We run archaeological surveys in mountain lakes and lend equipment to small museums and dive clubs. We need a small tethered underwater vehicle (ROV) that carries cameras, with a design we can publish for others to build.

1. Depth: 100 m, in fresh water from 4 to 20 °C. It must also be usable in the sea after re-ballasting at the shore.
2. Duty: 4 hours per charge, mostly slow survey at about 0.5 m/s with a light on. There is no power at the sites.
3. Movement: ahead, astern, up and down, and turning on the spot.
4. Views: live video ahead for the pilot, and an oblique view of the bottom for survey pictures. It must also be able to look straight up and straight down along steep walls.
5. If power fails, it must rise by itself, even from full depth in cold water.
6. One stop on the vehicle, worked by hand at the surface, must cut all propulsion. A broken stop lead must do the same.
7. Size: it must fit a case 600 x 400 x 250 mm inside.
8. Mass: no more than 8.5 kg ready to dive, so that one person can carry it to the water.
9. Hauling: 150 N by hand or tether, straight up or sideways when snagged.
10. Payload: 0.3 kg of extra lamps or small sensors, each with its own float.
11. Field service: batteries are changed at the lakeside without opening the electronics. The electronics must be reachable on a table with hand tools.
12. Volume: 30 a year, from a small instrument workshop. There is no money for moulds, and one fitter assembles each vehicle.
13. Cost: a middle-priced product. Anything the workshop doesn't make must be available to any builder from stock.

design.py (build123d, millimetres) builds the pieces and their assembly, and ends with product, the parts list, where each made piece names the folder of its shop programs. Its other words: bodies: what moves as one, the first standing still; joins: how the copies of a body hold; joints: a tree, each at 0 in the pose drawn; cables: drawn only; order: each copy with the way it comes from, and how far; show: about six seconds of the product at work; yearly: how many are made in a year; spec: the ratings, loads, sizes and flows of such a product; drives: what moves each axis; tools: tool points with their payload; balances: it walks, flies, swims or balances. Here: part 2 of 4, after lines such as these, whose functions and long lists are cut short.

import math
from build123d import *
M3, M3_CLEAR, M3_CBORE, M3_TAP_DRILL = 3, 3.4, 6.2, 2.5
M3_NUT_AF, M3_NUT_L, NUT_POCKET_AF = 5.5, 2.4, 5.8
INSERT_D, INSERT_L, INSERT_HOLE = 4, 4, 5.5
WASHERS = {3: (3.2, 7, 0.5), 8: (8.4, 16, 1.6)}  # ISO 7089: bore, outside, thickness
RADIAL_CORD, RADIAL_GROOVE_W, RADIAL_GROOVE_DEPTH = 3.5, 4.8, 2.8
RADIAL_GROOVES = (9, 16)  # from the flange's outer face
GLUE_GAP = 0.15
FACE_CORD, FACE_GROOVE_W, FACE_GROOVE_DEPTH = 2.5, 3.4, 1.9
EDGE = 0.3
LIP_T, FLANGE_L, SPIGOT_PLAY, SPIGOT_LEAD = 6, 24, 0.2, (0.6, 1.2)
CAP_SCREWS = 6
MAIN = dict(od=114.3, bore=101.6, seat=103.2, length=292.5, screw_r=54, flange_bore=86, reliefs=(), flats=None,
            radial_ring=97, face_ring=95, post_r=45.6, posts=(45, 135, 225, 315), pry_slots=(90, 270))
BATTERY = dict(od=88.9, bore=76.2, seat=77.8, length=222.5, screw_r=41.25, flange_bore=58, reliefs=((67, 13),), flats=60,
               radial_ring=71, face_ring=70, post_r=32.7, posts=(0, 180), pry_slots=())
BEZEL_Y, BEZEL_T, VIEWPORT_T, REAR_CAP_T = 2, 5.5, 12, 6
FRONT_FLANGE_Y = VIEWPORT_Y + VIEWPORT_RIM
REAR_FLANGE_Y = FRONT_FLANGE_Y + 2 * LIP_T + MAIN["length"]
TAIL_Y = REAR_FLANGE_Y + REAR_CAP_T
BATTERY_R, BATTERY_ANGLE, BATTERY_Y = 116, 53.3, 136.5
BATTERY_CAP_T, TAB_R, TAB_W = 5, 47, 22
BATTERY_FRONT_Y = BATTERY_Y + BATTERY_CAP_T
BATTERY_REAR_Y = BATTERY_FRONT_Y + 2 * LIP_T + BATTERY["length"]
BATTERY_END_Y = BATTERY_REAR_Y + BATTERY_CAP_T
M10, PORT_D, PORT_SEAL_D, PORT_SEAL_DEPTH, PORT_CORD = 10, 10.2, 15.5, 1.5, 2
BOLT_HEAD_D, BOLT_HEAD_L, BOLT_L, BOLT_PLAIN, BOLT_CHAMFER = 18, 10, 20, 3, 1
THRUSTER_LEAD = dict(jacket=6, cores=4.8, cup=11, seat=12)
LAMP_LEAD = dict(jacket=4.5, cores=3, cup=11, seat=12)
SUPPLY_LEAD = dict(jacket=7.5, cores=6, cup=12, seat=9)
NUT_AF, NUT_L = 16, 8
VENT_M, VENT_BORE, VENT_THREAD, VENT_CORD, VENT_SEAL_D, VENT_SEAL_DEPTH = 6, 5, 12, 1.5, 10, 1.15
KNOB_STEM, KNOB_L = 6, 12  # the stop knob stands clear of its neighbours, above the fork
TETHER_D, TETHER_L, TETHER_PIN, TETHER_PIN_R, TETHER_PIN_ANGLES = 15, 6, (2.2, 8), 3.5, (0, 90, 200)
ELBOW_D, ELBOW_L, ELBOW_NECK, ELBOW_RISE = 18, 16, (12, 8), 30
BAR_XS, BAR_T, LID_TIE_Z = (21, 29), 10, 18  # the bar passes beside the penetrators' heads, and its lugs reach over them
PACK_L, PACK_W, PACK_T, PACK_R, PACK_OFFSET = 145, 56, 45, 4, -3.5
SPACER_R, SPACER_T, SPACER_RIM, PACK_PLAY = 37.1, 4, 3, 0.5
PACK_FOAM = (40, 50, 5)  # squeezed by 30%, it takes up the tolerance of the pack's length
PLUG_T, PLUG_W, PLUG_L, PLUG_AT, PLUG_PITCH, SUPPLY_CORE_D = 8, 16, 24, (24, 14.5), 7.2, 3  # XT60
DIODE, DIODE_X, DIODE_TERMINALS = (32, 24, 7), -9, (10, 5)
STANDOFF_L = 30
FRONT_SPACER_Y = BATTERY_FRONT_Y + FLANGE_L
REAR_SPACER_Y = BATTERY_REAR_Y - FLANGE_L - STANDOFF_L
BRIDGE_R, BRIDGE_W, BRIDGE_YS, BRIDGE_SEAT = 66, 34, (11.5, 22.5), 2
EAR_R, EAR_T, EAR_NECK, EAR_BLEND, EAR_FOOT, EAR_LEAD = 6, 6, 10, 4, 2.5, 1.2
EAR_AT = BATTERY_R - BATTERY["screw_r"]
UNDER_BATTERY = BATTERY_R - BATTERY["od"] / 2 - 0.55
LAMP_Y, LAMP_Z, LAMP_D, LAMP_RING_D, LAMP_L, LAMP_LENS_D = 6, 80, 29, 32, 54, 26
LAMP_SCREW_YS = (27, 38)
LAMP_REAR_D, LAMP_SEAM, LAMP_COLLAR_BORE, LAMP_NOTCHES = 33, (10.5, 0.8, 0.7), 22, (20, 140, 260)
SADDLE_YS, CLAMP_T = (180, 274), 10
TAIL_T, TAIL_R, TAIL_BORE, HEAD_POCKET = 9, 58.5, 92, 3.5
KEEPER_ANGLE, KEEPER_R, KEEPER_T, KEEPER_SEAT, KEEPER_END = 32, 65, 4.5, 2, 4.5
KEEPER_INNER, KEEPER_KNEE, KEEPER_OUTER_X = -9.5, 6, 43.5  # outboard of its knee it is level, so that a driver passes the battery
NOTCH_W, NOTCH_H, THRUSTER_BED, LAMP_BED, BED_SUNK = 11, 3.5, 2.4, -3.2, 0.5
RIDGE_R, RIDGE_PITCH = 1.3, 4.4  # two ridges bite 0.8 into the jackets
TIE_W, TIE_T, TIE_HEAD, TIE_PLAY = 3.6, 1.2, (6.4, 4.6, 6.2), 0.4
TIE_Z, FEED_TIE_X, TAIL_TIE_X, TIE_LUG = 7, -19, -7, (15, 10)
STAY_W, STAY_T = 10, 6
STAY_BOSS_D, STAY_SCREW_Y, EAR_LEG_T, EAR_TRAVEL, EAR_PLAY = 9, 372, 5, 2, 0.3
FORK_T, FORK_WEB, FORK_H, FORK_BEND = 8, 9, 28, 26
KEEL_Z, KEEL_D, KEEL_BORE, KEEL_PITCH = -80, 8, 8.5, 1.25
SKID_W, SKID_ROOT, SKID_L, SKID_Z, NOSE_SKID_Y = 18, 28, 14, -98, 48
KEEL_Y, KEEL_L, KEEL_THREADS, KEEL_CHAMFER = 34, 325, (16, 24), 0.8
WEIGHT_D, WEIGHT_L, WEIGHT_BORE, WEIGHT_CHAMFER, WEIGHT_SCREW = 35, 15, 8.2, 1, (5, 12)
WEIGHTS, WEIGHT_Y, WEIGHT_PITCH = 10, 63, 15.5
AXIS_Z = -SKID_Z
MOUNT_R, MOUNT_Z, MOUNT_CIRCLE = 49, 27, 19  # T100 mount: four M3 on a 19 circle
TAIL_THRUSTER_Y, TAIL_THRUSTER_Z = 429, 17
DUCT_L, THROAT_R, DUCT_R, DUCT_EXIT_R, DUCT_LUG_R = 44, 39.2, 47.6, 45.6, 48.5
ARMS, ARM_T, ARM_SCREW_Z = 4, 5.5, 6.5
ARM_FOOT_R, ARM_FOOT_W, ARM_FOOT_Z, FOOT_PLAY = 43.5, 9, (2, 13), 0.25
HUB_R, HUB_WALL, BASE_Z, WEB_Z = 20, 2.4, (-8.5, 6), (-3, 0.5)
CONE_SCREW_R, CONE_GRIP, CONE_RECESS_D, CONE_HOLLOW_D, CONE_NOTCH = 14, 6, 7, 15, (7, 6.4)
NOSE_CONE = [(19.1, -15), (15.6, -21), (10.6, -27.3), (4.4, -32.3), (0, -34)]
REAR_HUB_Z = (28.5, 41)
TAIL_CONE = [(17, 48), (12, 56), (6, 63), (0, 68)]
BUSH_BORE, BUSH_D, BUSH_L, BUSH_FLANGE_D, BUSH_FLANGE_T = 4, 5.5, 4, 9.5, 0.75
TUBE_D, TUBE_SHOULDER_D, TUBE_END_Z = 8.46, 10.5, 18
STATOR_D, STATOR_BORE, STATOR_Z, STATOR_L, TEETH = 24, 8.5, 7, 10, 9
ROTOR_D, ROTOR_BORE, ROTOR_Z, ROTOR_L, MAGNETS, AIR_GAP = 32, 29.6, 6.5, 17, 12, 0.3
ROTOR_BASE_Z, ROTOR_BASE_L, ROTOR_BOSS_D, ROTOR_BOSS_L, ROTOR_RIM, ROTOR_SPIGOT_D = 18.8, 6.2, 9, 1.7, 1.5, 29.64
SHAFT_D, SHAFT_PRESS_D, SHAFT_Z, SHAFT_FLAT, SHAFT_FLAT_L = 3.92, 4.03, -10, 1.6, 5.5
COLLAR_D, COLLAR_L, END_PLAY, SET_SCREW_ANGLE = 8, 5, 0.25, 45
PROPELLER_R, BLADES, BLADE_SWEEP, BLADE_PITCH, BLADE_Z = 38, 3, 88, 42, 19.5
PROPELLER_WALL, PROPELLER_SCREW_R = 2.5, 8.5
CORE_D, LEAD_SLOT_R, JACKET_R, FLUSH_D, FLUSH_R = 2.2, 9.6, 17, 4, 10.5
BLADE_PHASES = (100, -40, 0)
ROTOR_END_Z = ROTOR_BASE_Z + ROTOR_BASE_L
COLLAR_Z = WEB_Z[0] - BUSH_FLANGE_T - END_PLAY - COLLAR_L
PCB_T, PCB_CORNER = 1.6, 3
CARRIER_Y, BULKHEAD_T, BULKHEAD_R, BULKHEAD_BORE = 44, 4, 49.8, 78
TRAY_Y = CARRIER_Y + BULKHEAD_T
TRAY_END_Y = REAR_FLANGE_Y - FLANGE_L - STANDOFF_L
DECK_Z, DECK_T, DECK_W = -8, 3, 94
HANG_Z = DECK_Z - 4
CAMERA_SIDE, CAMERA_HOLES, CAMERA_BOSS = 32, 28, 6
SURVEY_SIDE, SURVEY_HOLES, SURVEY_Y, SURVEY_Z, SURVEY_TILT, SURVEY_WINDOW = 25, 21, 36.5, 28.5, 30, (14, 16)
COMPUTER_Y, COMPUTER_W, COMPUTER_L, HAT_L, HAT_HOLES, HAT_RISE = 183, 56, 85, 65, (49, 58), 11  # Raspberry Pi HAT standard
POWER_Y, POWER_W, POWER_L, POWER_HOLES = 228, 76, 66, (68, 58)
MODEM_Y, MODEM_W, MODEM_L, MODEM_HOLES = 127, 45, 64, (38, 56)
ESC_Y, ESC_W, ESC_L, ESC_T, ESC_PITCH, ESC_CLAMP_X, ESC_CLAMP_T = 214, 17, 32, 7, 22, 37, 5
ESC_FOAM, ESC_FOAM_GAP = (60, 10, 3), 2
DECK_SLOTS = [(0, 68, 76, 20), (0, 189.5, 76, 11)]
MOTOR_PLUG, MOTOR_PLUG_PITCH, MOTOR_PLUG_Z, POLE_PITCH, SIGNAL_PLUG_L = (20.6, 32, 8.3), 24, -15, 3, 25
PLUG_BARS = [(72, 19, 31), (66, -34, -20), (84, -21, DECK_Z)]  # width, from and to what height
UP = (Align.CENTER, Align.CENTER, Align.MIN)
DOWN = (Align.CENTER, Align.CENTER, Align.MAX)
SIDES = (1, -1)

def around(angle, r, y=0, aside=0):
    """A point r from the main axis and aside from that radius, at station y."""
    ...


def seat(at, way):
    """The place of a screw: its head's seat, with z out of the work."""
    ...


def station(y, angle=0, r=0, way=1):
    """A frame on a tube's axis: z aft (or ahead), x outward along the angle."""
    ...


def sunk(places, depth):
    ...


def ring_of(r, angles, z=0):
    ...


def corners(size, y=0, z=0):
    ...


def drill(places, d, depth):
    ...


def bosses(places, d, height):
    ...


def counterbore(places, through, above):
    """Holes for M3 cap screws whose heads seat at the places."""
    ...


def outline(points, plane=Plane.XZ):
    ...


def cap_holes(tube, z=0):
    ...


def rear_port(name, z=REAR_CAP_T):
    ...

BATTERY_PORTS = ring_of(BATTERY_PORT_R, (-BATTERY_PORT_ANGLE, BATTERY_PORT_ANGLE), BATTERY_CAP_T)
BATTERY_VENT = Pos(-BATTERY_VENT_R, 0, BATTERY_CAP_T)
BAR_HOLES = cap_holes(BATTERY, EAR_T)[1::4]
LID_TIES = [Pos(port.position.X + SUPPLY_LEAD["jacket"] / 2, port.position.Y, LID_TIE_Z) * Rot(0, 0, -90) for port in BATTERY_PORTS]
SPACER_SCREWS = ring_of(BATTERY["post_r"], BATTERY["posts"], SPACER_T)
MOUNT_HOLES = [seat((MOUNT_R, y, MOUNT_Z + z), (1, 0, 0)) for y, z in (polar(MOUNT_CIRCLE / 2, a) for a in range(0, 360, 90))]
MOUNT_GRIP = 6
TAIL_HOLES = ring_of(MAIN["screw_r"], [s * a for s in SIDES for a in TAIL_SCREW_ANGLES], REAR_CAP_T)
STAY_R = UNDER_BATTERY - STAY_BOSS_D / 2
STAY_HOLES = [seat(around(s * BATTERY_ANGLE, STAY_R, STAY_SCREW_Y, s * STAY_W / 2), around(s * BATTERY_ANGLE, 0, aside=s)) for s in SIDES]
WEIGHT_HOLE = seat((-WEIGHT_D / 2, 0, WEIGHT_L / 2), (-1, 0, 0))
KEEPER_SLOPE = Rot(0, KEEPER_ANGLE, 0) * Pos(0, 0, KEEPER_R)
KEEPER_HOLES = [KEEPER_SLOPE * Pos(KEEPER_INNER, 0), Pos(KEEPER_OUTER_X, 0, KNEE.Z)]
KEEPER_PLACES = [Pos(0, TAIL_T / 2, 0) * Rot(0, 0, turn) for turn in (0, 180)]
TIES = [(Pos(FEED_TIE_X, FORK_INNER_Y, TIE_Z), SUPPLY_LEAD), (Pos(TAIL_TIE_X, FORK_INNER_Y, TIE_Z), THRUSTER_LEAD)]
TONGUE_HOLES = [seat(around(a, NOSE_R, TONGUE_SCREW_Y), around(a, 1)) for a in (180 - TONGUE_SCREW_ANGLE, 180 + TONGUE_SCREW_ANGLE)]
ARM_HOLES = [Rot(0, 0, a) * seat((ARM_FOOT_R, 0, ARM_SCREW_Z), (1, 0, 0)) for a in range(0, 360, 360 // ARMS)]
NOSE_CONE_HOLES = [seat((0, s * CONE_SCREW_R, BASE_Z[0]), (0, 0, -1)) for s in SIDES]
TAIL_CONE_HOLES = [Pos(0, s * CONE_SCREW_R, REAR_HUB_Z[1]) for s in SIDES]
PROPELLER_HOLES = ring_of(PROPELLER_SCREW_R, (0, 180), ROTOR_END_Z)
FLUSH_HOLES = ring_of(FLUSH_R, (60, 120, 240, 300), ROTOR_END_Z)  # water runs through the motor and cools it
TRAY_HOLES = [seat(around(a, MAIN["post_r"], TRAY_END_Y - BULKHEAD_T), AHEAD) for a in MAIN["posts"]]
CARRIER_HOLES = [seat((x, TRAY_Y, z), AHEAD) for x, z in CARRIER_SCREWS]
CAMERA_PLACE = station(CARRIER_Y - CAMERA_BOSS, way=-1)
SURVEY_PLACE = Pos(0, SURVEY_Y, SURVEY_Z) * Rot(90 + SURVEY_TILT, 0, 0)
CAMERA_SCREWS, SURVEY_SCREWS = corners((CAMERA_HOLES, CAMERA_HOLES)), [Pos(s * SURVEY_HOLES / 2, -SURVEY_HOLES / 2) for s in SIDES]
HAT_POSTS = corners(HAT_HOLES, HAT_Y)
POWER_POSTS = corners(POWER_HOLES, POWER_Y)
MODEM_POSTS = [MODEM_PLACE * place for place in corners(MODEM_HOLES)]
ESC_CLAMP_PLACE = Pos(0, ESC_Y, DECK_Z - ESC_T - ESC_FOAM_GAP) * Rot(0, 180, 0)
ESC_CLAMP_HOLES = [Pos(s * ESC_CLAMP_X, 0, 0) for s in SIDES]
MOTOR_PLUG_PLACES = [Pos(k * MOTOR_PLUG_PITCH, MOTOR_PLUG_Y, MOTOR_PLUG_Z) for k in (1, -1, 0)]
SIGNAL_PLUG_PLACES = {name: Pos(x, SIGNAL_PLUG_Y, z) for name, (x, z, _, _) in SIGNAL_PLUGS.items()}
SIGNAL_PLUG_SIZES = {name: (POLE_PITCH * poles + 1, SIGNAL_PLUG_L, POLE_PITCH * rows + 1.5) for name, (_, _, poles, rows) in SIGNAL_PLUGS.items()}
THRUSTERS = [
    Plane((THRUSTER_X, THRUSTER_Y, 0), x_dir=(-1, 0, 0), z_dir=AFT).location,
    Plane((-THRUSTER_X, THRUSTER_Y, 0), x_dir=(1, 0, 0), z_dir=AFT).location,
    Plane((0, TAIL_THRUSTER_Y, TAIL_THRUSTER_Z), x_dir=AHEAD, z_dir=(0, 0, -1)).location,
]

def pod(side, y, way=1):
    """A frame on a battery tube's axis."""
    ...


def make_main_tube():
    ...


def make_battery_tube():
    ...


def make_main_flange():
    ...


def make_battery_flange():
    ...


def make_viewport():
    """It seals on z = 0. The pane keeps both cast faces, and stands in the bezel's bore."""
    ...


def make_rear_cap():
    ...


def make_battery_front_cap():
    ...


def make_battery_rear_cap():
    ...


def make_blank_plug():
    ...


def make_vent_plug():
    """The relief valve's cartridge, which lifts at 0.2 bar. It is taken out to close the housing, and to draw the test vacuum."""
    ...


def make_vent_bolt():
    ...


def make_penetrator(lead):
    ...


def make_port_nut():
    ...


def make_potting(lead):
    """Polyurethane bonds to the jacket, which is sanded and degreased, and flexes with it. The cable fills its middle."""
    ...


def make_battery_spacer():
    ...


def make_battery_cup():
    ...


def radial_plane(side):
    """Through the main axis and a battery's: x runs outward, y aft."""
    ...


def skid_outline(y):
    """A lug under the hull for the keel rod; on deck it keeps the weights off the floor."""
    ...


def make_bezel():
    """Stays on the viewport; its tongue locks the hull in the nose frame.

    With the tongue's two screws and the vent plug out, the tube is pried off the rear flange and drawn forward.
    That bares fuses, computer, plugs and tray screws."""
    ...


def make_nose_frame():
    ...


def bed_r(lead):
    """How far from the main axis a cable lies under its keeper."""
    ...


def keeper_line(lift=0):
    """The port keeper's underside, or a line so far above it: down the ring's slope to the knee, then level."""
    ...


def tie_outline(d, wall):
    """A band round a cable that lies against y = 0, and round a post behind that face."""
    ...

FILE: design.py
def make_tail_frame():
    """Seats on the rear cap at y = 0, over the heads of its seal screws. Two stays reach the battery caps, and a fork holds the tail thruster."""
    stay_end, mount_y, mount_z = BATTERY_END_Y - TAIL_Y, TAIL_THRUSTER_Y - MOUNT_R - TAIL_Y, TAIL_THRUSTER_Z - MOUNT_Z
    fork_w = TAIL_BORE + 2 * FORK_T - 2
    with BuildPart() as frame:
        with BuildSketch(Plane.XY.offset(mount_z)) as fork:
            Rectangle(fork_w, mount_y, align=(Align.CENTER, Align.MIN))
            fillet(fork.vertices().group_by(Axis.Y)[-1], FORK_BEND + FORK_T)
            with Locations((0, mount_y - FORK_WEB)):
                RectangleRounded(fork_w - 2 * FORK_T, 3 * mount_y, FORK_BEND, align=(Align.CENTER, Align.MAX), mode=Mode.SUBTRACT)
        extrude(amount=FORK_H / 2, both=True)
        with Locations(station(0)):
            Cylinder(TAIL_R, TAIL_T, align=UP)
        extrude(skid_outline(0), SKID_L)
        # Blocks under the keepers, each with a bed for a thruster's cable and one for a lamp's
        root = around(KEEPER_ANGLE, TAIL_BORE / 2 + 3, 0, KEEPER_INNER - KEEPER_END)
        for place in KEEPER_PLACES:
            extrude(outline([*keeper_line(), (KEEPER_OUTER_X + KEEPER_END, TAIL_R / 2), (root.X, root.Z)], Plane(place * Plane.XZ.location)), TAIL_T / 2, both=True)
            with Locations(place * KEEPER_SLOPE):
                Box(NOTCH_W, TAIL_T, NOTCH_H, align=DOWN, mode=Mode.SUBTRACT)
                for aside, lead in ((THRUSTER_BED, THRUSTER_LEAD), (LAMP_BED, LAMP_LEAD)):
                    with Locations((aside, 0, bed_r(lead) - KEEPER_R)):
                        Cylinder(lead["jacket"] / 2, TAIL_T, rotation=(90, 0, 0), mode=Mode.SUBTRACT)
        for place, lead in TIES:  # lugs on the fork, with tunnels for the cable ties
            with Locations(Pos(0, -TAIL_Y, 0) * place):
                Box(TIE_LUG[0], FORK_T, TIE_LUG[1], align=(Align.CENTER, Align.MIN, Align.CENTER))
            extrude(Pos(0, -TAIL_Y, 0) * place * tie_outline(lead["jacket"], TIE_T + TIE_PLAY), TIE_W / 2 + TIE_PLAY, both=True, mode=Mode.SUBTRACT)
        for s in SIDES:
            inner = UNDER_BATTERY - STAY_T
            stay = [(TAIL_BORE / 2 + 4, 0), (UNDER_BATTERY, 0), (UNDER_BATTERY, stay_end + EAR_T), (inner, stay_end + EAR_T),
                    (inner, 3 * TAIL_T), (TAIL_BORE / 2 + 13, TAIL_T), (TAIL_BORE / 2 + 4, TAIL_T)]
            extrude(outline(stay, radial_plane(s)), STAY_W / 2, both=True)
        stay_holes = [Pos(0, -TAIL_Y, 0) * hole for hole in STAY_HOLES]
        bosses(stay_holes, STAY_BOSS_D, STAY_W)
        drill(stay_holes, INSERT_D, INSERT_HOLE + 1)
        drill([station(TAIL_T)], TAIL_BORE, TAIL_T)
        drill([station(HEAD_POCKET) * hole for hole in cap_holes(MAIN)], M3_CBORE, HEAD_POCKET)
        drill([station(TAIL_T - REAR_CAP_T) * hole for hole in TAIL_HOLES], M3_CLEAR, TAIL_T)
        drill([place * hole for place in KEEPER_PLACES for hole in KEEPER_HOLES], INSERT_D, INSERT_HOLE)
        counterbore([Pos(0, -TAIL_Y, 0) * THRUSTERS[2] * hole for hole in sunk(MOUNT_HOLES, -MOUNT_GRIP)], MOUNT_GRIP, 4)
    return frame.part


def make_port_ear():
    """Stays on the battery's lid. Its slotted leg is screwed to the side of the stay; with that screw out, the lid draws aft.

    It seats on the cap at z = 0, with x outward from the main axis."""
    side, screw = STAY_W / 2, STAY_SCREW_Y - BATTERY_END_Y
    inner, outer = UNDER_BATTERY - STAY_BOSS_D, UNDER_BATTERY + EAR_PLAY
    with BuildPart() as ear:
        with BuildSketch():
            with Locations((EAR_AT, 0)):
                Circle(side)
            Polygon((outer, 0), (EAR_AT + side, 0), (EAR_AT + side, side / 2), (UNDER_BATTERY, side + EAR_LEG_T), (inner, side + EAR_LEG_T),
                    (inner, side + EAR_LEAD / 2), (inner + EAR_LEAD, side), (outer, side), align=None)
            with Locations((outer, side)):
                Rectangle(STAY_W, 2 * STAY_W, align=(Align.MAX, Align.MAX), mode=Mode.SUBTRACT)
        extrude(amount=EAR_T)
        with BuildSketch(Plane.XZ.offset(-side)):
            with Locations((STAY_R, (screw - EAR_TRAVEL) / 2)):
                SlotCenterToCenter(EAR_TRAVEL - screw, STAY_BOSS_D, rotation=90)
            with Locations((STAY_R, screw)):
                SlotCenterToCenter(2 * EAR_TRAVEL, M3_CLEAR, rotation=90, mode=Mode.SUBTRACT)
        extrude(amount=-EAR_LEG_T)
        drill([Pos(EAR_AT, 0, EAR_T)], M3_CLEAR, EAR_T)
    return ear.part


def make_starboard_ear():
    with BuildPart() as ear:
        add(mirror(make_port_ear(), about=Plane.XZ, mode=Mode.PRIVATE))
    return ear.part


def make_cable_keeper():
    """Screwed down on its block, it squeezes the cables into their beds. Drawn on the port side; turned round, it fits the other."""
    with BuildPart() as keeper:
        extrude(outline([*keeper_line(), *reversed(keeper_line(KEEPER_T))]), TAIL_T / 2, both=True)
        fillet(keeper.edges().filter_by(lambda edge: abs(edge.length - KEEPER_T) < 0.01), KEEPER_END - 1)
        with Locations(*[KEEPER_SLOPE * Pos(0, s * RIDGE_PITCH / 2) for s in SIDES]):
            Cylinder(RIDGE_R, NOTCH_W - 1, rotation=(0, 90, 0))
        counterbore(sunk(KEEPER_HOLES, -KEEPER_SEAT), KEEPER_SEAT, KEEPER_T)
    return keeper.part


def make_cable_bar():
    """Stays on the battery's lid, and seats on the cap at z = 0. Ties hold the cables to its lugs, so that a tug doesn't reach the resin.

    It lies under two of the lid's seal screws; three others, evenly spaced, clamp metal on metal."""
    inner, outer = BAR_XS
    with BuildPart() as bar:
        with Locations((inner, 0, 0)):
            Box(outer - inner, 2 * BAR_HOLES[0].position.Y, BAR_T, align=(Align.MIN, Align.CENTER, Align.MIN))
        bosses(sunk(BAR_HOLES, EAR_T - BAR_T), STAY_W, BAR_T)
        for place in LID_TIES:
            face, low, high = place.position.X, LID_TIE_Z - TIE_LUG[1] / 2, LID_TIE_Z + TIE_LUG[1] / 2
            lug = [(inner, 0), (outer, 0), (outer, high), (face, high), (face, low), (inner, low)]
            extrude(outline(lug, Plane.XZ.offset(-place.position.Y)), TIE_LUG[0] / 2, both=True)
            extrude(place * tie_outline(SUPPLY_LEAD["jacket"], TIE_T + TIE_PLAY), TIE_W / 2 + TIE_PLAY, both=True, mode=Mode.SUBTRACT)
        counterbore(BAR_HOLES, EAR_T, BAR_T - EAR_T)
    return bar.part


# ================================================================ Keel
def make_keel_rod():
    """Threaded M8 at both ends; the long rear thread takes up the scatter of the hull's length. Its lock nuts are only run up snug."""
    r, c = KEEL_D / 2, KEEL_CHAMFER
    with BuildPart() as rod:
        revolve(outline([(0, 0), (r - c, 0), (r, c), (r, KEEL_L - c), (r - c, KEEL_L), (0, KEEL_L)]), Axis.Z)
    return rod.part


def make_trim_weight():
    """Weighs 95 g in water, and slides along the keel rod until its set screw is tight; 316 leaves the compass alone.

    As drawn, with its cables, the vehicle is about 1% light in fresh water: without power it still rises from its rated depth, where cold and pressure shrink the tubes.
    It is so nose-heavy that it lies nearly level while the tail thruster holds its depth. For the sea, two more go on behind the row."""
    with BuildPart() as weight:
        Cylinder(WEIGHT_D / 2, WEIGHT_L, align=UP)
        chamfer(weight.edges().filter_by(GeomType.CIRCLE), WEIGHT_CHAMFER)
        drill([Pos(0, 0, WEIGHT_L)], WEIGHT_BORE, WEIGHT_L)
        drill([WEIGHT_HOLE], WEIGHT_SCREW[0], WEIGHT_D / 2)
    return weight.part


# ================================================================ Thruster: the parts of one bought unit, a T100
def duct_section():
    """An aerofoil ring: bell mouth, straight throat, flared exit."""
    with BuildSketch(Plane.XZ) as sketch:
        with BuildLine():
            Spline((THROAT_R, 12), (40.6, 5.5), (43.6, 1.1), (45.8, 0), (47.2, 1.2), (DUCT_R, 4), tangents=((0, -1), (0, 1)))
            Spline((DUCT_R, 4), (47, 20), (DUCT_EXIT_R, DUCT_L - 1), tangents=((0, 1), (-0.05, 1)))
            ThreePointArc((DUCT_EXIT_R, DUCT_L - 1), (44.8, DUCT_L), (43.6, DUCT_L - 0.5))
            Spline((43.6, DUCT_L - 0.5), (40.6, 38.5), (THROAT_R, 31), tangents=((-0.8, -1), (0, -1)))
            Line((THROAT_R, 31), (THROAT_R, 12))
        make_face()
    return sketch.sketch


def arm_screws():
    """The countersunk heads lie flush with the lugs, and with the mount."""
    return [hole * Pos(0, 0, (DUCT_LUG_R if k else MOUNT_R) - ARM_FOOT_R) for k, hole in enumerate(ARM_HOLES)]


def make_duct():
    front, back = REAR_HUB_Z
    with BuildPart() as duct:
        revolve(duct_section(), Axis.Z)
        # Lugs for the base's screws, and the mount
        for angle in range(360 // ARMS, 360, 360 // ARMS):
            lug = [(45, 1.5), (DUCT_LUG_R, 2.2), (DUCT_LUG_R, 13), (46, 22), (45, 22)]
            extrude(outline(lug, Plane.XZ.rotated((0, 0, angle))), 5.5, both=True)
        with BuildSketch(Plane.YZ.offset(MOUNT_R)):
            with Locations((0, MOUNT_Z)):
                RectangleRounded(24, 24, 6, rotation=45)
            with Locations((0, 11)):
                SlotOverall(19, 11, rotation=90)
        extrude(amount=-5.5)
        # Rear hub on four vanes
        with Locations((0, 0, front)):
            Cylinder(HUB_R, back - front, align=UP)
        for angle in range(45, 360, 90):
            with BuildSketch(Plane.YZ.rotated((0, 0, angle)).offset(HUB_R - 1)):
                with Locations((0, back - 5.5)):
                    Ellipse(1.5, 5)
            extrude(amount=THROAT_R + 5 - HUB_R)
        drill([Pos(0, 0, front + 4)], 2 * (HUB_R - HUB_WALL), 4)
        drill([Pos(0, 0, back)], CONE_HOLLOW_D, back - front)
        # Pockets for the base's feet, open toward the inlet
        with PolarLocations(ARM_FOOT_R, ARMS):
            Box(8, ARM_FOOT_W + 2 * FOOT_PLAY, 2 * ARM_FOOT_Z[1], align=(Align.MAX, Align.CENTER, Align.CENTER), mode=Mode.SUBTRACT)
        with Locations(*arm_screws()):
            CounterSinkHole(M3_CLEAR / 2, 3.4, 6, 90)
        drill([*MOUNT_HOLES, *TAIL_CONE_HOLES], M3, INSERT_HOLE)
    return duct.part


def lead_slot(z):
    with BuildSketch(Plane.XY.offset(z)) as sketch:
        with Locations((LEAD_SLOT_R, 0)):
            SlotOverall(3 * CORE_D, 2 * CORE_D, rotation=90)
    return sketch.sketch


def make_cable_entry():
    """The end of the cable's jacket and its joints to the windings are cast in epoxy, in one with the stator's coat."""
    width, high = CONE_NOTCH[0] - 0.4, CONE_NOTCH[1] - 0.2
    with BuildPart() as epoxy:
        with Locations((JACKET_R, 0, WEB_Z[0])):
            Box(JACKET_R - LEAD_SLOT_R + CORE_D, width, WEB_Z[0] - BASE_Z[0] + high, align=(Align.MAX, Align.CENTER, Align.MAX))
        extrude(lead_slot(WEB_Z[0]), STATOR_Z - 1.5 - WEB_Z[0])
    return epoxy.part


def make_motor_base():
    front, back = BASE_Z
    with BuildPart() as base:
        with Locations((0, 0, front)):
            Cylinder(HUB_R, back - front, align=UP)
        for angle in range(0, 360, 360 // ARMS):
            for r, z, half in ((HUB_R - 2, -1.4, 6.9), (THROAT_R + 1, ARM_SCREW_Z + 0.2, 4.6)):
                with BuildSketch(Plane.YZ.rotated((0, 0, angle)).offset(r)):
                    with Locations((0, z)):
                        Ellipse(ARM_T / 2, half)
            loft()
            foot = [(THROAT_R + 0.2, ARM_FOOT_Z[1]), (THROAT_R + 0.2, 5), (ARM_FOOT_R - 2.5, ARM_FOOT_Z[0]), (ARM_FOOT_R - FOOT_PLAY, ARM_FOOT_Z[0]),
                    (ARM_FOOT_R - FOOT_PLAY, ARM_FOOT_Z[1] - 0.5), (ARM_FOOT_R - FOOT_PLAY - 0.5, ARM_FOOT_Z[1])]
            extrude(outline(foot, Plane.XZ.rotated((0, 0, angle))), ARM_FOOT_W / 2, both=True)
        drill([Pos(0, 0, back)], 2 * (HUB_R - HUB_WALL), back - WEB_Z[1])
        drill([Pos(0, 0, WEB_Z[0])], 2 * (HUB_R - HUB_WALL), WEB_Z[0] - front)
        with Locations(*NOSE_CONE_HOLES):
            Cylinder(5, WEB_Z[0] - front, align=DOWN)
        # Bearing tube
        revolve(outline([(0, WEB_Z[1]), (TUBE_SHOULDER_D / 2, WEB_Z[1]), (TUBE_SHOULDER_D / 2, STATOR_Z), (TUBE_D / 2, STATOR_Z),
                         (TUBE_D / 2, TUBE_END_Z - EDGE), (TUBE_D / 2 - EDGE, TUBE_END_Z), (0, TUBE_END_Z)]), Axis.Z)
        drill([Pos(0, 0, TUBE_END_Z)], BUSH_D, TUBE_END_Z - WEB_Z[0])
        extrude(lead_slot(WEB_Z[0]), WEB_Z[1] - WEB_Z[0], mode=Mode.SUBTRACT)
        with Locations(Rot(0, 0, SET_SCREW_ANGLE) * Pos(HUB_R, 0, WEB_Z[0])):  # a way in for the set screw's key
            Box(10, 6, WEB_Z[0] - front, align=DOWN, mode=Mode.SUBTRACT)
        drill([*ARM_HOLES, *NOSE_CONE_HOLES], M3, INSERT_HOLE + 0.5)
    return base.part


def cone_section(z, points):
    with BuildSketch(Plane.XZ) as sketch:
        with BuildLine():
            way = math.copysign(1, points[-1][1] - z)
            Spline((HUB_R, z), *points, tangents=((-0.03, way), (-1, 0.3 * way)))
            Polyline(points[-1], (0, z), (HUB_R, z))
        make_face()
    return sketch.sketch


def make_nose_cone():
    with BuildPart() as cone:
        revolve(cone_section(BASE_Z[0], NOSE_CONE), Axis.Z)
        drill([Pos(0, 0, BASE_Z[0])], CONE_HOLLOW_D, 9)
        with Locations((HUB_R / 2, 0, BASE_Z[0])):  # the cable's way out
            Box(HUB_R + 2, *CONE_NOTCH, align=DOWN, mode=Mode.SUBTRACT)
        drill(sunk(NOSE_CONE_HOLES, -CONE_GRIP), M3_CLEAR, CONE_GRIP)
        drill(sunk(NOSE_CONE_HOLES, -CONE_GRIP - 20), CONE_RECESS_D, 20)
    return cone.part


def make_tail_cone():
    with BuildPart() as cone:
        revolve(cone_section(REAR_HUB_Z[1], TAIL_CONE), Axis.Z)
        drill([Pos(0, 0, REAR_HUB_Z[1] + 10)], CONE_HOLLOW_D, 10)
        counterbore(sunk(TAIL_CONE_HOLES, -CONE_GRIP), CONE_GRIP, 20)
    return cone.part


def propeller_of(hand):
    """Three blades of constant pitch on a cup that slides over the rotor; hand is 1 for right, -1 for left."""
    stations = [(-1, 30), (-0.75, 36), (-0.4, PROPELLER_R - 0.2), (0, PROPELLER_R), (0.4, PROPELLER_R), (0.75, PROPELLER_R - 0.6), (1, 34)]
    with BuildPart() as blade:
        for share, tip in stations:
            angle, half = share * BLADE_SWEEP / 2, 1.4 - 0.8 * share ** 2
            z = BLADE_Z + BLADE_PITCH * angle / 360
            with BuildSketch(Plane.XZ.rotated((0, 0, hand * angle))):
                Polygon((HUB_R - 1.5, z - half), (tip, z - 0.55), (tip, z + 0.55), (HUB_R - 1.5, z + half), align=None)
        loft()
    with BuildPart() as propeller:
        inner, top = ROTOR_D / 2 + 0.15, ROTOR_END_Z + PROPELLER_WALL
        revolve(outline([(0, ROTOR_END_Z), (inner, ROTOR_END_Z), (inner, STATOR_Z + 0.6), (inner + 0.6, STATOR_Z), (HUB_R, STATOR_Z), (HUB_R, top), (0, top)]), Axis.Z)
        with PolarLocations(0, BLADES):
            add(blade.part)
        drill(sunk(PROPELLER_HOLES, -PROPELLER_WALL), M3_CLEAR, PROPELLER_WALL)
        drill(sunk(FLUSH_HOLES, -PROPELLER_WALL), FLUSH_D, PROPELLER_WALL)
    return propeller.part


def make_right_propeller():
    return propeller_of(1)


def make_left_propeller():
    return propeller_of(-1)


def make_rotor_base():
    """Its boss runs against the rear bush at z = 0; the magnet ring is pressed onto its knurled spigot."""
    boss, spigot, rim = ROTOR_BOSS_D / 2, ROTOR_SPIGOT_D / 2, ROTOR_BASE_L - ROTOR_RIM
    with BuildPart() as base:
        revolve(outline([(BUSH_BORE / 2, 0), (boss, 0), (boss, ROTOR_BOSS_L), (spigot - EDGE, ROTOR_BOSS_L), (spigot, ROTOR_BOSS_L + EDGE), (spigot, rim),
                         (ROTOR_D / 2, rim), (ROTOR_D / 2, ROTOR_BASE_L - EDGE), (ROTOR_D / 2 - EDGE, ROTOR_BASE_L),
                         (BUSH_BORE / 2 + EDGE, ROTOR_BASE_L), (BUSH_BORE / 2, ROTOR_BASE_L - EDGE)]), Axis.Z)
        drill(sunk(PROPELLER_HOLES, ROTOR_BASE_Z), M3, ROTOR_BASE_L)
        drill(sunk(FLUSH_HOLES, ROTOR_BASE_Z), FLUSH_D, ROTOR_BASE_L)
    return base.part

def shaft_profile():
    length, press = ROTOR_END_Z - SHAFT_Z, ROTOR_BASE_Z + 0.5 - SHAFT_Z
    return [(SHAFT_D / 2 - EDGE, 0), (SHAFT_D / 2, EDGE), (SHAFT_D / 2, press - 0.5), (SHAFT_PRESS_D / 2, press),
            (SHAFT_PRESS_D / 2, length - EDGE), (SHAFT_PRESS_D / 2 - EDGE, length)]


def make_shaft():
    """A ground journal, and a knurled seat for the rotor base."""
    profile = shaft_profile()
    with BuildPart() as shaft:
        revolve(outline([(0, 0), *profile, (0, profile[-1][1])]), Axis.Z)
        with Locations((SHAFT_FLAT, 0, 0)):
            Box(SHAFT_D, 2 * SHAFT_D, SHAFT_FLAT_L, align=(Align.MIN, Align.CENTER, Align.MIN), mode=Mode.SUBTRACT)
    return shaft.part


def make_stator():
    """Nine wound teeth, potted in epoxy."""
    with BuildPart() as stator:
        with BuildSketch():
            Circle(STATOR_D / 2)
            Circle(STATOR_D / 2 - 1, mode=Mode.SUBTRACT)
            with PolarLocations(STATOR_D / 2, TEETH, 180 / TEETH):
                Rectangle(4, 1.6, mode=Mode.SUBTRACT)
            with PolarLocations(8.7, TEETH):
                Rectangle(5.4, 2.4)
            Circle(6.4)
            Circle(STATOR_BORE / 2, mode=Mode.SUBTRACT)
        extrude(amount=STATOR_L)
        for k in range(TEETH):
            with BuildSketch(Plane.YZ.rotated((0, 0, k * 360 / TEETH)).offset(6.9)):
                with Locations((0, STATOR_L / 2)):
                    RectangleRounded(4.6, STATOR_L + 3, 1.5)
            extrude(amount=3.7)
    return stator.part


def make_magnet_ring():
    """Twelve magnets in a coated steel ring."""
    with BuildPart() as ring:
        Cylinder(ROTOR_D / 2, ROTOR_L, align=UP)
        drill([Pos(0, 0, ROTOR_L)], ROTOR_BORE, ROTOR_L)
        with BuildSketch(Plane.XY.offset(STATOR_Z - ROTOR_Z)):
            Circle(ROTOR_BORE / 2 + 0.3)
            Circle(STATOR_D / 2 + AIR_GAP, mode=Mode.SUBTRACT)
            with PolarLocations(ROTOR_BORE / 2 - 1, MAGNETS):
                Rectangle(5, 1.4, mode=Mode.SUBTRACT)
        extrude(amount=STATOR_L)
    return ring.part


def make_bush():
    with BuildPart() as bush:
        end = BUSH_FLANGE_T - BUSH_L
        revolve(outline([(BUSH_BORE / 2, end), (BUSH_D / 2 - EDGE, end), (BUSH_D / 2, end + 0.5), (BUSH_D / 2, 0), (BUSH_FLANGE_D / 2, 0),
                         (BUSH_FLANGE_D / 2, BUSH_FLANGE_T), (BUSH_BORE / 2, BUSH_FLANGE_T)]), Axis.Z)
    return bush.part


def make_collar():
    with BuildPart() as collar:
        Cylinder(COLLAR_D / 2, COLLAR_L, align=UP)
        drill([Pos(0, 0, COLLAR_L)], BUSH_BORE, COLLAR_L)
        drill([seat((COLLAR_D / 2, 0, COLLAR_L / 2), (1, 0, 0))], 2.5, COLLAR_D / 2)
    return collar.part


# ================================================================ Inside the main tube
def make_tray():
    deck_top, hang = DECK_Z + DECK_T, DECK_Z - HANG_Z
    clamp = [ESC_CLAMP_PLACE * hole for hole in ESC_CLAMP_HOLES]
    with BuildPart() as tray:
        with Locations(station(TRAY_END_Y)):
            Cylinder(BULKHEAD_R, BULKHEAD_T, align=DOWN)
        chamfer(tray.edges().filter_by(GeomType.CIRCLE), 0.6)
        drill([station(TRAY_END_Y)], BULKHEAD_BORE, BULKHEAD_T)
        for width, low, high in PLUG_BARS:
            with Locations((0, TRAY_END_Y - BULKHEAD_T / 2, low)):
                Box(width, BULKHEAD_T, high - low, align=UP)
        for size, place in [*((MOTOR_PLUG, place) for place in MOTOR_PLUG_PLACES), *zip(SIGNAL_PLUG_SIZES.values(), SIGNAL_PLUG_PLACES.values())]:
            with Locations(place):
                Box(*(v + 2 * GLUE_GAP for v in size), mode=Mode.SUBTRACT)
        with Locations((0, TRAY_Y, DECK_Z)):
            Box(DECK_W, TRAY_END_Y - TRAY_Y, DECK_T, align=(Align.CENTER, Align.MIN, Align.MIN))
        with Locations(*[(s * (DECK_W / 2 - 1.25), TRAY_Y, DECK_Z) for s in SIDES]):  # stiffening edges
            Box(2.5, TRAY_END_Y - TRAY_Y, 14, align=(Align.CENTER, Align.MIN, Align.MIN))
        bosses(CARRIER_HOLES, 8, 9)
        bosses([*HAT_POSTS, *POWER_POSTS], 6.5, -deck_top)
        bosses(MODEM_POSTS, 6.5, hang + DECK_T + 1.5)
        bosses(clamp, 7, ESC_T + ESC_FOAM_GAP)
        with Locations(*[(a * ESC_PITCH, ESC_Y, DECK_Z) for a in (-1.5, -0.5, 0.5, 1.5)]):  # ribs between the speed controllers
            Box(ESC_PITCH - ESC_W - 0.6, ESC_L - 8, 3, align=DOWN)
        with Locations(*[(0, ESC_Y + s * (ESC_L / 2 + 1.2), DECK_Z) for s in SIDES]):  # and stops at their ends, above the leads
            Box(3 * ESC_PITCH, 2, 1.6, align=DOWN)
        with BuildSketch(Plane.XY.offset(DECK_Z)):
            for x, y, w, length in DECK_SLOTS:
                with Locations((x, y)):
                    RectangleRounded(w, length, 3)
        extrude(amount=DECK_T, mode=Mode.SUBTRACT)
        drill(TRAY_HOLES, M3_CLEAR, BULKHEAD_T)
        drill(CARRIER_HOLES, INSERT_D, INSERT_HOLE + 1.5)
        drill(HAT_POSTS, 3.5, 6)
        drill([*POWER_POSTS, *MODEM_POSTS], 2.3, 9)
        drill(clamp, 2.3, 9)
    return tray.part


def make_camera_carrier():
    """A bulkhead that holds both cameras behind the flat viewport: the pilot's on the axis, the survey camera above it, tilted down."""
    posts = [CAMERA_PLACE * hole for hole in CAMERA_SCREWS]
    with BuildPart() as carrier:
        with BuildSketch(Plane(station(CARRIER_Y))):
            Circle(BULKHEAD_R)
            with PolarLocations(0, 3, 90, 270):
                Polygon((19, -5), (37, -17), (37, 17), (19, 5), align=None, mode=Mode.SUBTRACT)
            with Locations((SURVEY_Z + 3, 0)):
                RectangleRounded(*reversed(SURVEY_WINDOW), 3, mode=Mode.SUBTRACT)
        extrude(amount=BULKHEAD_T)
        chamfer([e for e in carrier.edges().filter_by(GeomType.CIRCLE) if e.radius > BULKHEAD_R - 0.1], 0.8)
        bosses(posts, 5, CAMERA_BOSS)
        ends = [(SURVEY_PLACE * Pos(0, s * SURVEY_SIDE / 2 - 1)).position for s in SIDES]
        cheek = [*((end.Y, end.Z) for end in ends), *((CARRIER_Y + 1, end.Z) for end in reversed(ends))]
        for s in SIDES:
            extrude(outline(cheek, Plane.YZ.offset(s * SURVEY_HOLES / 2)), 2.5, both=True)
        drill([*posts, *(SURVEY_PLACE * hole for hole in SURVEY_SCREWS)], 1.75, 6)
        with Locations(*sunk(CARRIER_HOLES, -BULKHEAD_T)):
            CounterSinkHole(M3_CLEAR / 2, 3.4, BULKHEAD_T, 90)
        drill([station(TRAY_Y)], 14, BULKHEAD_T)
    return carrier.part


def make_controller_clamp():
    with BuildPart() as clamp:
        with BuildSketch():
            SlotCenterToCenter(2 * ESC_CLAMP_X, 10)
        extrude(amount=ESC_CLAMP_T)
        drill(sunk(ESC_CLAMP_HOLES, -ESC_CLAMP_T), M3_CLEAR, ESC_CLAMP_T)
    return clamp.part


def board_of(size, holes, hole_d):
    with BuildPart() as board:
        with BuildSketch():
            RectangleRounded(*size, PCB_CORNER)
        extrude(amount=PCB_T)
        drill(corners(holes, z=PCB_T), hole_d, PCB_T)
    return board.part


def make_power_board():
    return board_of((POWER_W, POWER_L), POWER_HOLES, 3.2)


def make_control_board():
    return board_of((COMPUTER_W, HAT_L), HAT_HOLES, 2.7)


# ================================================================ Bought units
def make_computer():
    """Its origin lies amid its four holes."""
    with BuildPart() as computer:
        with BuildSketch():
            with Locations((0, (HAT_L - COMPUTER_L) / 2)):
                RectangleRounded(COMPUTER_W, COMPUTER_L, 3)
        extrude(amount=PCB_T)
        drill(corners(HAT_HOLES, z=PCB_T), 2.75, PCB_T)
        for x, y, size in ((HAT_HOLES[0] / 2, 0, (5, 51, 2.4)), (3, 5, (14, 14, 1.5)), (-23, 0, (10, 15, 6)), (-25, 22, (6, 8, 3)), (-16, -12.5, (22, 4, 5.5))):
            with Locations((x, y, PCB_T)):
                Box(*size, align=UP)
    return computer.part


def make_computer_sockets():
    """Two double USB sockets and the Ethernet socket."""
    with BuildPart() as sockets:
        with Locations((0, HAT_L / 2 - COMPUTER_L - 2, PCB_T)):
            with Locations((1, 0), (19, 0)):
                Box(14, 17, 16, align=(Align.CENTER, Align.MIN, Align.MIN))
            with Locations((-17.7, 0)):
                Box(16, 21, 13.5, align=(Align.CENTER, Align.MIN, Align.MIN))
            with Locations((0, 6)):
                Box(48, 8, 2, align=(Align.CENTER, Align.MIN, Align.MIN))
    return sockets.part


def camera_of(side, holes, holder, reach):
    with BuildPart() as camera:
        Box(side, side, PCB_T, align=UP)
        Box(holder, holder, 7, align=UP)
        Cylinder(6, reach - 3.5, align=UP)
        with Locations((0, 0, reach - 4)):
            Cylinder(7, 4, align=UP)
        drill([Pos(0, 0, reach)], 10, 0.8)
        drill(corners((holes, holes), z=PCB_T), 2.4, PCB_T)
    return camera.part


def make_camera():
    return camera_of(CAMERA_SIDE, CAMERA_HOLES, 16, 16.5)


def make_survey_camera():
    return camera_of(SURVEY_SIDE, SURVEY_HOLES, 14, 14)


def make_modem():
    with BuildPart() as modem:
        add(board_of((MODEM_W, MODEM_L), MODEM_HOLES, 3.2))
        for x, y, size in ((0, -21.5, (16, 21, 13.5)), (0, 6, (28, 28, 6)), (0, 27.5, (20, 8, 9))):
            with Locations((x, y, PCB_T)):
                Box(*size, align=UP)
    return modem.part


def make_speed_controller():
    with BuildPart() as controller:
        Box(ESC_W, ESC_L, ESC_T, align=DOWN)
        fillet(controller.edges().filter_by(Axis.Y), 1.5)
    return controller.part


def make_battery_pack():
    with BuildPart() as pack:
        with BuildSketch():
            with Locations((PACK_OFFSET, 0)):
                RectangleRounded(PACK_T, PACK_W, PACK_R)
        extrude(amount=PACK_L)
    return pack.part


def make_battery_plug():
    with BuildPart() as plug:
        Box(PLUG_T, PLUG_W, PLUG_L)
    return plug.part


def make_ideal_diode():
    """Keeps one pack from charging the other. Its terminals are on its top face."""
    with BuildPart() as diode:
        Box(*DIODE, align=UP)
        fillet(diode.edges().filter_by(Axis.X), 1.5)
    return diode.part


def make_lead_plug(size):
    """A plug in its socket; the leads run along y."""
    with BuildPart() as plug:
        Box(*size)
        chamfer(plug.edges().filter_by(Axis.Y).group_by(Axis.Z)[-1], 1)  # the key
    return plug.part


def make_foam_pad(size):
    with BuildPart() as pad:
        Box(*size, align=UP)
    return pad.part


def make_lamp():
    """It shines toward -z; two tapped holes lie on its -x side."""
    body, ring, rear, lens = LAMP_D / 2, LAMP_RING_D / 2, LAMP_REAR_D / 2, LAMP_LENS_D / 2
    seam, seam_w, seam_depth = LAMP_SEAM
    with BuildPart() as lamp:
        revolve(outline([(0, 9), (lens, 9), (lens, 0), (ring - 0.8, 0), (ring, 0.8), (ring, seam - 0.5), (ring - 0.5, seam), (body - seam_depth, seam),
                         (body - seam_depth, seam + seam_w), (body, seam + seam_w), (body, 38), (rear, 41), (rear, LAMP_L - 2), (rear - 2, LAMP_L), (0, LAMP_L)]), Axis.Z)
        with Locations(Pos(0, 0, 39)), PolarLocations(body + 2.2, 2):  # spanner notches
            Box(4, 9, 5, mode=Mode.SUBTRACT)
        drill([seat((-body, 0, y - LAMP_Y), (-1, 0, 0)) for y in LAMP_SCREW_YS], M3, 5.5)
    return lamp.part


def make_lamp_reflector():
    """A stepped cone round the dome of the LED."""
    lens, mouth = LAMP_LENS_D / 2, LAMP_COLLAR_BORE / 2
    with BuildPart() as reflector:
        revolve(outline([(0, 8), (5, 8), (7.5, 5.5), (8.5, 5.5), (mouth, 3), (lens, 3), (lens, 9), (0, 9)]), Axis.Z)
        with Locations((0, 0, 8)):
            Cylinder(3, 1.8, align=DOWN)
        fillet(reflector.edges().filter_by(GeomType.CIRCLE).sort_by(SortBy.RADIUS)[:2].sort_by(Axis.Z)[0], 1.5)
    return reflector.part


def make_lamp_lens():
    with BuildPart() as lens:
        with Locations((0, 0, 1.2)):
            Cylinder(LAMP_LENS_D / 2, 1.8, align=UP)
    return lens.part


def make_lamp_collar():
    """The bright ring that holds the lens, with notches for its key."""
    with BuildPart() as collar:
        Cylinder(LAMP_LENS_D / 2, 1.2, align=UP)
        drill([Pos(0, 0, 1.2)], LAMP_COLLAR_BORE, 1.2)
        with Locations(*[Rot(0, 0, angle) * Pos(LAMP_LENS_D / 2, 0) for angle in LAMP_NOTCHES]):
            Box(5, 2.5, 1.2, mode=Mode.SUBTRACT)
    return collar.part


def make_lamp_gland():
    with BuildPart() as gland:
        with Locations((0, 0, LAMP_L)):
            Cylinder(8, 10, align=UP)
        chamfer(gland.edges().group_by(Axis.Z)[-1], 1)
    return gland.part


def make_depth_sensor():
    with BuildPart() as sensor:
        add(make_blank_plug())
        drill([Pos(0, 0, BOLT_HEAD_L)], 4, 2)
    return sensor.part


def make_main_switch():
    with BuildPart() as switch:
        add(make_blank_plug())
        Cylinder(4, BOLT_HEAD_L + KNOB_STEM, align=UP)
        with BuildSketch(Plane.XY.offset(BOLT_HEAD_L + KNOB_STEM)):
            RegularPolygon(BOLT_HEAD_D / 2, 12)
        extrude(amount=KNOB_L)
    return switch.part


def make_tether_connector():
    """It stands above the fork, with free room behind it for the elbow's stroke and a hand."""
    with BuildPart() as connector:
        add(make_blank_plug())
        Cylinder(TETHER_D / 2, BOLT_HEAD_L + TETHER_L, align=UP)
        drill(ring_of(TETHER_PIN_R, TETHER_PIN_ANGLES, BOLT_HEAD_L + TETHER_L), *TETHER_PIN)
    return connector.part


def make_tether_elbow():
    """The tether's moulded plug; it seats on z = 0. The tether is left out: it runs up over the tail frame and forward to a cable grip
    that is hitched round the handle's rear leg, so it pulls near the middle of the vehicle, well above the tail thruster."""
    with BuildPart() as elbow:
        with Locations((0, 0, ELBOW_L)):
            Cylinder(ELBOW_D / 2, ELBOW_L + TETHER_L - 1, align=DOWN)
        fillet(elbow.edges().sort_by(Axis.Z)[-1], 2)
        drill([Pos()], TETHER_D, TETHER_L)
        bosses(ring_of(TETHER_PIN_R, TETHER_PIN_ANGLES), TETHER_PIN[0], TETHER_PIN[1] - 0.5)
        with Locations(seat((0, 0, ELBOW_L / 2), (1, 0, 0))):
            Cone(ELBOW_NECK[0] / 2, ELBOW_NECK[1] / 2, ELBOW_RISE, align=UP)
    return elbow.part


def make_cable_tie(lead):
    """Drawn tight round its cable, with the tail cut off."""
    d = lead["jacket"]
    with BuildPart() as tie:
        extrude(tie_outline(d, TIE_T), TIE_W / 2, both=True)
        with Locations((0, -d - TIE_T / 2)):
            Box(*TIE_HEAD, align=(Align.CENTER, Align.MAX, Align.CENTER))
    return tie.part


# ================================================================ Standard parts
def hex_socket(z, flats, depth):
    with BuildSketch(Plane.XY.offset(z)) as sketch:
        RegularPolygon(flats / 2, 6, major_radius=False)
    extrude(sketch.sketch, -depth, mode=Mode.SUBTRACT)


def make_cap_screw(d, length):
    """ISO 4762"""
    head, flats = {2.5: (4.5, 2), 3: (5.5, 2.5)}[d]
    with BuildPart() as screw:
        revolve(outline([(0, -length), (0.38 * d, -length), (d / 2, 0.12 * d - length), (d / 2, 0), (head / 2, 0), (head / 2, 0.9 * d), (head / 2 - 0.1 * d, d), (0, d)]), Axis.Z)
        hex_socket(d, flats, 0.55 * d)
    return screw.part


def make_button_screw(length):
    """ISO 7380, M3"""
    with BuildPart() as screw:
        revolve(outline([(0, -length), (1.15, -length), (1.5, 0.35 - length), (1.5, 0), (2.85, 0), (2.85, 0.25), (2.3, 1), (1.3, 1.65), (0, 1.65)]), Axis.Z)
        hex_socket(1.65, 2, 1.1)
    return screw.part


def make_countersunk_screw(d, length):
    """ISO 10642"""
    with BuildPart() as screw:
        revolve(outline([(0, -length), (0.4 * d, -length), (d / 2, 0.1 * d - length), (d / 2, -0.62 * d), (1.12 * d, 0), (0, 0)]), Axis.Z)
        hex_socket(0, (d + 1) / 2, 0.44 * d)
    return screw.part


def make_cross_screw():
    """Countersunk, M3 x 10, with a cross recess"""
    with BuildPart() as screw:
        revolve(outline([(0, -10), (1.2, -10), (1.5, -9.7), (1.5, -1.86), (3.36, 0), (0, 0)]), Axis.Z)
        for angle in (0, 90):
            extrude(outline([(-1.7, 0), (-0.5, -1.8), (0.5, -1.8), (1.7, 0)], Plane.XZ.rotated((0, 0, angle))), 0.4, both=True, mode=Mode.SUBTRACT)
    return screw.part


def make_set_screw(d, length):
    """ISO 4026"""
    with BuildPart() as screw:
        revolve(outline([(0, -length), (0.38 * d, -length), (d / 2, 0.12 * d - length), (d / 2, 0), (0, 0)]), Axis.Z)
        hex_socket(0, d / 2, 0.39 * length)
    return screw.part


def make_washer(d):
    bore, outside, thick = WASHERS[d]
    with BuildPart() as washer:
        Cylinder(outside / 2, thick, align=UP)
        drill([Pos(0, 0, thick)], bore, thick)
    return washer.part


def make_tapping_screw(d, length):
    with BuildPart() as screw:
        head, high = 0.95 * d, 0.83 * d
        revolve(outline([(0, -length), (0.1 * d, -length), (d / 2, 0.8 * d - length), (d / 2, 0), (head, 0), (head, 0.58 * high), (0.65 * head, high), (0, high)]), Axis.Z)
    return screw.part


def make_insert(d, length):
    with BuildPart() as insert:
        Cylinder((d + 1) / 2, length, align=DOWN)
        drill([Pos()], d, length)
    return insert.part


def make_nut():
    """ISO 4032, M3"""
    with BuildPart() as nut:
        with BuildSketch():
            RegularPolygon(M3_NUT_AF / 2, 6, major_radius=False)
            Circle(M3 / 2, mode=Mode.SUBTRACT)
        extrude(amount=M3_NUT_L)
    return nut.part


def make_lock_nut():
    """ISO 7040, M8"""
    with BuildPart() as nut:
        with BuildSketch():
            RegularPolygon(13 / 2, 6, major_radius=False)
        extrude(amount=9.2)
        revolve(outline([(KEEL_D / 2, 0), (6.5, 0), (7.6, 0.9), (7.6, 5.9), (6.5, 6.8), (6.1, 6.8), (6.1, 8.3), (5.2, 9.2), (KEEL_D / 2, 9.2)]), Axis.Z, mode=Mode.INTERSECT)
    return nut.part


def make_standoff(d, flats, length):
    """Male and female, with a stud of 6"""
    with BuildPart() as standoff:
        with BuildSketch():
            RegularPolygon(flats / 2, 6, major_radius=False, rotation=30)
        extrude(amount=length)
        drill([Pos(0, 0, length)], d, 2 * d + 1)
        Cylinder(d / 2, 6, align=DOWN)
    return standoff.part


def make_o_ring(bore, cord):
    with BuildPart() as ring:
        Torus((bore + cord) / 2, cord / 2)
    return ring.part


# ================================================================ Assembly
HULL = Pos(0, 0, AXIS_Z)
FLIP = Rot(180, 0, 0)


def each(piece, places, within=(Pos(),)):
    """Copies at the places, in each of the frames."""
    return [HULL * frame * place * piece for frame in within for place in places]


if __name__ == "__main__":
    here = [Pos()]
    main_flanges = [station(FRONT_FLANGE_Y), station(REAR_FLANGE_Y, way=-1)]
    front_flanges, rear_flanges = [pod(s, BATTERY_FRONT_Y) for s in SIDES], [pod(s, BATTERY_REAR_Y, -1) for s in SIDES]
    front_caps, rear_caps = [pod(s, BATTERY_FRONT_Y, -1) for s in SIDES], [pod(s, BATTERY_REAR_Y) for s in SIDES]
    front_spacers, rear_spacers = [pod(s, FRONT_SPACER_Y) for s in SIDES], [pod(s, REAR_SPACER_Y, -1) for s in SIDES]
    radial_seals = [Pos(0, 0, z + RADIAL_GROOVE_W / 2) for z in RADIAL_GROOVES]
    face_seal = [Pos(0, 0, FACE_GROOVE_DEPTH / 2)]
    battery_screws = cap_holes(BATTERY, BATTERY_CAP_T)
    ear_screw = sunk([battery_screws.pop(CAP_SCREWS // 2)], -EAR_T)

    main_port = lambda name: station(REAR_FLANGE_Y) * rear_port(name)
    thruster_leads, lamp_lead, feed = [main_port(name) for name in ("port", "starboard", "tail")], [main_port("lamp")], [main_port("feed")]
    main_units = [main_port(name) for name in ("depth", "switch", "tether")]
    battery_leads = [rear_caps[0] * BATTERY_PORTS[0], rear_caps[1] * BATTERY_PORTS[1], rear_caps[1] * BATTERY_PORTS[0]]
    spare_port = [rear_caps[0] * BATTERY_PORTS[1]]
    vents = [main_port("vent"), *(cap * BATTERY_VENT for cap in rear_caps)]
    main_ports = thruster_leads + lamp_lead + feed + main_units + vents[:1]
    battery_ports = [cap * hole for cap in rear_caps for hole in (*BATTERY_PORTS, BATTERY_VENT)]
    nuts = sunk(main_ports, REAR_CAP_T + NUT_L) + sunk(battery_ports, BATTERY_CAP_T + NUT_L)

    saddles = [Pos(0, y, 0) for y in SADDLE_YS]
    cradles = [station(y, s * BATTERY_ANGLE) for y in SADDLE_YS for s in SIDES]
    straps = [pod(s, y) for y in SADDLE_YS for s in SIDES]
    rear_ears = [station(BATTERY_END_Y, s * BATTERY_ANGLE) for s in SIDES]
    lids = [pod(s, BATTERY_END_Y) for s in SIDES]
    tail_screws = [station(TAIL_Y + TAIL_T - REAR_CAP_T) * hole for hole in TAIL_HOLES]
    keel_ends = [station(NOSE_SKID_Y, r=KEEL_Z, way=-1), station(TAIL_Y + SKID_L, r=KEEL_Z)]
    weights = [station(WEIGHT_Y + k * WEIGHT_PITCH, r=KEEL_Z) for k in range(WEIGHTS)]
    keepers = [Pos(0, TAIL_Y, 0) * place for place in KEEPER_PLACES]
    lamp = [station(LAMP_Y, r=LAMP_Z)]
    rotors = [place * Rot(0, 0, phase) for place, phase in zip(THRUSTERS, BLADE_PHASES)]
    collar = Rot(0, 0, SET_SCREW_ANGLE) * Pos(0, 0, COLLAR_Z)

    insert, standoff = make_insert(M3, INSERT_L), make_standoff(M3, 5.5, STANDOFF_L)
    m3x6, m3x10, m3x16 = (make_cap_screw(M3, length) for length in (6, 10, 16))
    board_screw, camera_screw, washer = make_tapping_screw(2.9, 9.5), make_tapping_screw(2.2, 6.5), make_washer(M3)

    assembly = Compound(children=[
        *each(make_main_tube(), [station(FRONT_FLANGE_Y + LIP_T)]),  # Main tube
        *each(make_main_flange(), main_flanges),  # Main flange
        *each(make_o_ring(MAIN["radial_ring"], RADIAL_CORD), radial_seals, main_flanges),  # Main radial O-ring
        *each(make_o_ring(MAIN["face_ring"], FACE_CORD), face_seal, main_flanges),  # Main face O-ring
        *each(make_viewport(), [station(FRONT_FLANGE_Y, way=-1)]),  # Viewport
        *each(make_rear_cap(), [station(REAR_FLANGE_Y)]),  # Rear cap
        *each(make_cap_screw(M3, 20), cap_holes(MAIN), [station(BEZEL_Y, way=-1)]),  # Bezel screw
        *each(m3x10, cap_holes(MAIN), [station(TAIL_Y)]),  # Rear cap screw
        *each(make_battery_tube(), [Pos(0, 0, LIP_T)], front_flanges),  # Battery tube
        *each(make_battery_flange(), front_flanges + rear_flanges),  # Battery flange
        *each(make_o_ring(BATTERY["radial_ring"], RADIAL_CORD), radial_seals, front_flanges + rear_flanges),  # Battery radial O-ring
        *each(make_o_ring(BATTERY["face_ring"], FACE_CORD), face_seal, front_flanges + rear_flanges),  # Battery face O-ring
        *each(make_battery_front_cap(), front_caps),  # Battery front cap
        *each(make_battery_rear_cap(), rear_caps),  # Battery rear cap
        *each(m3x10, battery_screws, front_caps),  # Battery cap screw
        *each(m3x10, cap_holes(BATTERY, BATTERY_CAP_T)[::2], rear_caps),  # Battery cap screw
        *each(make_cable_bar(), lids),  # Cable bar
        *each(m3x16, BAR_HOLES, lids),  # Cable bar screw
        *each(make_cable_tie(SUPPLY_LEAD), [lids[0] * LID_TIES[0], lids[1] * LID_TIES[1], lids[1] * LID_TIES[0]]),  # Lid tie
        *each(m3x16, ear_screw, front_caps + rear_caps),  # Ear screw
        *each(make_battery_pack(), [Pos(0, 0, REAR_SPACER_Y - FRONT_SPACER_Y - SPACER_T - PACK_L)], front_spacers),  # Battery pack
        *each(make_foam_pad(PACK_FOAM), [Pos(PACK_OFFSET, 0, SPACER_T)], front_spacers),  # Pack pad
        *each(make_battery_cup(), front_spacers),  # Battery cup
        *each(make_battery_spacer(), rear_spacers),  # Battery spacer
        *each(make_ideal_diode(), [Pos(DIODE_X, 0) * FLIP], rear_spacers),  # Ideal diode
        *each(m3x10, SPACER_SCREWS, front_spacers + rear_spacers),  # Spacer screw
        *each(standoff, ring_of(BATTERY["post_r"], BATTERY["posts"], FLANGE_L), rear_flanges),  # Standoff
        *each(standoff, ring_of(MAIN["post_r"], MAIN["posts"], FLANGE_L), main_flanges[1:]),  # Standoff
        *each(make_battery_plug(), [place * Pos(PLUG_AT[0], s * PLUG_AT[1], SPACER_T) for s, place in zip(SIDES, rear_spacers)]),  # Battery plug
        *each(make_penetrator(THRUSTER_LEAD), thruster_leads),  # Penetrator
        *each(make_potting(THRUSTER_LEAD), thruster_leads),  # Potting
        *each(make_penetrator(LAMP_LEAD), lamp_lead),  # Lamp penetrator
        *each(make_potting(LAMP_LEAD), lamp_lead),  # Lamp potting
        *each(make_penetrator(SUPPLY_LEAD), feed + battery_leads),  # Supply penetrator
        *each(make_potting(SUPPLY_LEAD), feed + battery_leads),  # Supply potting
        *each(make_vent_bolt(), vents),  # Vent bolt
        *each(make_o_ring(VENT_M, VENT_CORD), sunk(vents, VENT_SEAL_DEPTH / 2 - BOLT_HEAD_L)),  # Vent O-ring
        *each(make_vent_plug(), sunk(vents, -BOLT_HEAD_L)),  # Vent plug
        *each(make_blank_plug(), spare_port),  # Blank plug
        *each(make_depth_sensor(), [main_port("depth")]),  # Depth sensor
        *each(make_main_switch(), [main_port("switch")]),  # Main switch
        *each(make_tether_connector(), [main_port("tether")]),  # Tether connector
        *each(make_tether_elbow(), sunk([main_port("tether")], -BOLT_HEAD_L - TETHER_L)),  # Tether elbow
        *each(make_o_ring(M10, PORT_CORD), sunk(main_ports + battery_ports, PORT_SEAL_DEPTH / 2)),  # Port O-ring
        *each(make_port_nut(), nuts),  # Port nut
        *each(make_nose_frame(), here),  # Nose frame
        *each(make_bezel(), here),  # Bezel
        *each(insert, TONGUE_HOLES),  # Tongue insert
        *each(m3x6, sunk(TONGUE_HOLES, -BRIDGE_SEAT)),  # Tongue screw
